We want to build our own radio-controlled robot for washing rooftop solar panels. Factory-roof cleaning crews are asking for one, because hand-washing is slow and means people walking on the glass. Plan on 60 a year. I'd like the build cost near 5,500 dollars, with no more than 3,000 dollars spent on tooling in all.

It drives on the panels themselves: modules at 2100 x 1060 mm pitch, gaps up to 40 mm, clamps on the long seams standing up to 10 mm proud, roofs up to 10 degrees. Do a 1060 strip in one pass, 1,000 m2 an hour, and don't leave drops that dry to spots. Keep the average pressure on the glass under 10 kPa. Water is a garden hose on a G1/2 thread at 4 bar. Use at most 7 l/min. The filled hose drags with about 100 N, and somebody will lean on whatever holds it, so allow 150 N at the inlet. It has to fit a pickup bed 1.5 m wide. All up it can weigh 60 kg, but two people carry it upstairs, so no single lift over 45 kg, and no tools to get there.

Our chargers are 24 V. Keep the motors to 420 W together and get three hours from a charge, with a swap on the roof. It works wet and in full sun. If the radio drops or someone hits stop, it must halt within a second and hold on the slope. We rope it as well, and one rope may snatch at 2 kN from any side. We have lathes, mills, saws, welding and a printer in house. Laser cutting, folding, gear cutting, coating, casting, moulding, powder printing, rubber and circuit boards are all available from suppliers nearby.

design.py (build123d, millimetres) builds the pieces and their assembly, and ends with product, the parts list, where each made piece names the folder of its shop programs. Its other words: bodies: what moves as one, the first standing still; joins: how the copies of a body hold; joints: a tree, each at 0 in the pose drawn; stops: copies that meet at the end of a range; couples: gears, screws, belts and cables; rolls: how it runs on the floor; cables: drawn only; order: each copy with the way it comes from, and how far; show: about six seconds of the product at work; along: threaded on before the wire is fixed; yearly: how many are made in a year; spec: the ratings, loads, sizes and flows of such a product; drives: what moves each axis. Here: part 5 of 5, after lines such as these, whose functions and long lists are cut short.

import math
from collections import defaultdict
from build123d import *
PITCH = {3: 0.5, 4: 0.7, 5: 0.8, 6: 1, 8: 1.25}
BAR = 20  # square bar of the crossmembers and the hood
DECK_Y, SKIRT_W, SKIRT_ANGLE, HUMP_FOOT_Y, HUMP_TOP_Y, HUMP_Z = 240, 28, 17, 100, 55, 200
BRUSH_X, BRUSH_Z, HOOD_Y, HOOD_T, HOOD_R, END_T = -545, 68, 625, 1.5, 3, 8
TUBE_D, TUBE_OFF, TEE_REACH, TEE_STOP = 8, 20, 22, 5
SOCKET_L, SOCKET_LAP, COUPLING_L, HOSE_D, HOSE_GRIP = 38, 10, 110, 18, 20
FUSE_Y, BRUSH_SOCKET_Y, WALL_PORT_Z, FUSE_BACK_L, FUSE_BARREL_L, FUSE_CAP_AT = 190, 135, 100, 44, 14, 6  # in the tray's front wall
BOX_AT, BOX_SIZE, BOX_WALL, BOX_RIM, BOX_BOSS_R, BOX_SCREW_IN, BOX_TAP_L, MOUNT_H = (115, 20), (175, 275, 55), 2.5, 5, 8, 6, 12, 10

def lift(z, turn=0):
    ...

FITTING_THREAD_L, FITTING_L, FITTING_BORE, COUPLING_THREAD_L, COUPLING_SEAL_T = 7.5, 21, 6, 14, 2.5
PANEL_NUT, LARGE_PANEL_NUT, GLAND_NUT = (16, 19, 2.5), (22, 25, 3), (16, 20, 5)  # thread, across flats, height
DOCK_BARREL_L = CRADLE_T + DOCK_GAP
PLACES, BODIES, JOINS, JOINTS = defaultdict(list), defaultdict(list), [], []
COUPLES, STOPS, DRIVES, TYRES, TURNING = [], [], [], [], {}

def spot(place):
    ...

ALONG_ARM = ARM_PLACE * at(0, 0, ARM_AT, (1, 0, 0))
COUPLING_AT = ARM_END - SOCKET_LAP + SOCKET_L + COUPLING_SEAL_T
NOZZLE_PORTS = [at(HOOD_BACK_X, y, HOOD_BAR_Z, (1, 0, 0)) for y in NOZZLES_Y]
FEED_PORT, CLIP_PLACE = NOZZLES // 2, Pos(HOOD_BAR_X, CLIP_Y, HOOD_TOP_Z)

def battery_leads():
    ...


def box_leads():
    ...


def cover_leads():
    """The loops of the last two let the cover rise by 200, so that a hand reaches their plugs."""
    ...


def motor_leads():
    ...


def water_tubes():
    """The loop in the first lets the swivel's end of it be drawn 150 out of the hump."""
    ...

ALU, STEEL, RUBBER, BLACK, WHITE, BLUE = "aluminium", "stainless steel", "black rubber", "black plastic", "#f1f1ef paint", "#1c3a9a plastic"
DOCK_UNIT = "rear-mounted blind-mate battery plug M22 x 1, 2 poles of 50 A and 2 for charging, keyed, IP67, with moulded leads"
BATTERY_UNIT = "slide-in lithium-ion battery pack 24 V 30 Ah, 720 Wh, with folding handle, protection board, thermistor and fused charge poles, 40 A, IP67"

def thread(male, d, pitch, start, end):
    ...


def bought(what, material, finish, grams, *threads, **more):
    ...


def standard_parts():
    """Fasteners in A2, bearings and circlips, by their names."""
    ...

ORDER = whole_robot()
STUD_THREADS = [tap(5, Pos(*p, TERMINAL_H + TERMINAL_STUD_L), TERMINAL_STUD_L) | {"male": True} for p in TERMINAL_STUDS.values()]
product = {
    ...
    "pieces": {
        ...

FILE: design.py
        "Battery": bought(BATTERY_UNIT, "ABS", "#23305c plastic", 4600),
        "Battery handle": bought(BATTERY_UNIT, "aluminium", ALU, 50),
        "Battery plug": bought(DOCK_UNIT, "PA6", BLACK, 41, thread(True, LARGE_PANEL_NUT[0], 1, 0, DOCK_BARREL_L)),
        "Battery plug pin": bought(DOCK_UNIT, "brass", "brass", 2),
        "Fuse holder": bought("rear-mounted panel fuse holder M22 x 1 for a fuse 10 x 38, 40 A, 32 V, IP67, with moulded leads", "PA6", BLACK, 32, thread(True, LARGE_PANEL_NUT[0], 1, 0, FUSE_BARREL_L)),
        "Fuse cap": bought("screwed fuse carrier M22 x 1 with 40 A fuse 10 x 38, 32 V, IP67", "PA6", BLACK, 13, thread(False, LARGE_PANEL_NUT[0], 1, FUSE_CAP_AT, FUSE_BARREL_L)),
        "Contactor": bought("DC contactor, coil 24 V 2 W, 50 A, with M5 studs", "PBT", BLACK, 85, *STUD_THREADS),
        "Minus post": bought("insulated twin terminal post, two M5 studs on a tinned copper bar, 100 A", "PA6", BLACK, 45, *STUD_THREADS),
        "Battery lug": bought("tubular crimp lug, 6 mm2, hole 5.3, tinned copper", "copper", "nickel", 2.6),
        "Ring lug": bought("angled crimp ring lug, 2.5 mm2, hole 5.3, tinned copper", "copper", "nickel", 1.2),
        "Rubber mount": bought("rubber buffer mount 15 x 10 M4, stud 10 mm and tapped hole", "rubber", RUBBER, 6, thread(True, 4, PITCH[4], 0, -10), thread(False, 4, PITCH[4], MOUNT_H, MOUNT_H - 5.5)),
        **standard_parts(),
    },
    "bodies": dict(BODIES),
    # Screws without a lock nut, the set screws and the swivel's two fine threads are set with medium threadlocker.
    # A stop screw holds by its patch alone: it is run in until the depth wheel on its side just lifts, and backed off half a turn.
    # Motor flanges, hub housings and the nozzles' threads are bedded in liquid sealant. Keys are tight in their seats (P9).
    # The outer rings of the 6004 and 6005 bearings slide into their seats, between a shoulder and a circlip.
    # Laser-cut edges that a hand can reach are rounded to 0.5 before folding, but for the holes of clinched nuts and studs; they are drawn square.
    "joins": JOINS,
    "joints": sorted(JOINTS, key=lambda j: j["on"] != "chassis"),
    "stops": STOPS,
    "couples": COUPLES,
    "drives": DRIVES,
    "rolls": {"along": [-1, 0, 0], "wheels": TYRES},
    # Battery rail, 24 V 40 A: pack, its plug, 40 A fuse, 6 mm2 wire to the contactor's stud; the return goes to the minus post. Outside the box no contact lies open.
    # Drive rail, 24 V, 11 + 11 + 16 A at peak: ring lugs on the contactor's and the minus post's other studs, 2.5 mm2 to each of the three driver boards, each with its own 15 A fuse.
    # Every stud's lugs lie under a washer and a lock nut.
    # The controller charges this rail through 15 ohm, measures it, and only then closes the contactor; a rail that stays up after a stop shows a welded contact.
    # Logic rails: the controller takes 24 V from the contactor's input through a 2 A fuse and the main switch, and makes 5 V 0.5 A and 3.3 V 0.3 A;
    # each driver board makes 12 V for its gates and 5 V for its encoder from the drive rail.
    # Left and right motor, brake and encoder: that side's driver board, a plug on the box, and one 7 mm cable (2 x 1.5 and 6 x 0.25 mm2) through the rear wall.
    # A brake has a 0.5 A fuse, and is set unless the controller holds its line and the enable line high. The cores of a lead are drawn as one cable
    # Brush motor: the third driver board, a plug on the box, and 7 mm cable (2 x 2.5 mm2) by the socket in the tray's front wall.
    # The controller holds its mean current to 9.5 A. The cut-out in its end cap opens at 120 C; the controller then sees no current, and stops until it is started anew.
    # Each driver board: PWM, enable, brake, current (25 mV an ampere about 1.6 V, 3.2 V at most) and encoder signals in one 4 mm cable to the controller; its bridge trips by itself at 30 A either way.
    # Stop button: feeds the contactor's coil and the precharge, and gates the drivers' enable line, so it cuts all drives and sets both brakes.
    # Stop button, main switch, start button, lamp: the junction box under the cover, and one round 6 mm cable (8 x 0.34 mm2) by a plug on the box to the controller; the antenna has its own.
    # At the controller their lead ends in a latching 2 x 4 Micro-Fit 3.0 plug, which cannot be swapped with the drivers' 11-pole PH plugs.
    # Of these, poles 1 to 8 carry signals. Pin 9 is left out for the left motor, 10 for the right and 11 for the brush, at both ends, and the plug is blocked there
    # Charging, 29.4 V 5 A: from the socket in the rear gable through the battery's plug to the pack's own protection board.
    "cables": battery_leads() + box_leads() + cover_leads() + motor_leads() + water_tubes(),
    "order": ORDER,
    "show": [
        {"move": {"brush arm": 20, "squeegee": 8}, "seconds": 0.8},
        {"move": {"brush arm": 0, "squeegee": 0, "brush motor": 360}, "seconds": 0.8},
        {"move": {"roll": 500, "brush motor": 2520, "swivel": 40}, "seconds": 2.4, "steady": True},
        {"move": {"roll": 900, "brush motor": 4320, "swivel": -20}, "seconds": 2, "steady": True},
    ],
    "spec": {
        "grams": 48000,
        "volts": 24,
        "watts": 420,
        "flows": [
            {"of": "water", "bar": 4, "in": spot(ALONG_ARM * lift(COUPLING_AT + COUPLING_L - 3)), "out": [0, 0, HUMP_Z - FITTING_L + 3], "bore": 5},
            {"of": "water", "bar": 4, "in": spot(NOZZLE_PORTS[FEED_PORT] * lift(TUBE_OFF + TEE_REACH - 3)), "out": spot(NOZZLE_PORTS[0] * lift(-HOOD_T - BAR - 2)), "bore": 4},
        ],
        "loads": [{"on": "Arm socket-1", "newtons": 150, "way": [0, 0, -1]}],  # a hand that leans on the hose arm
        "mates": [["Arm socket-1", "G1/2"]],
    },
}
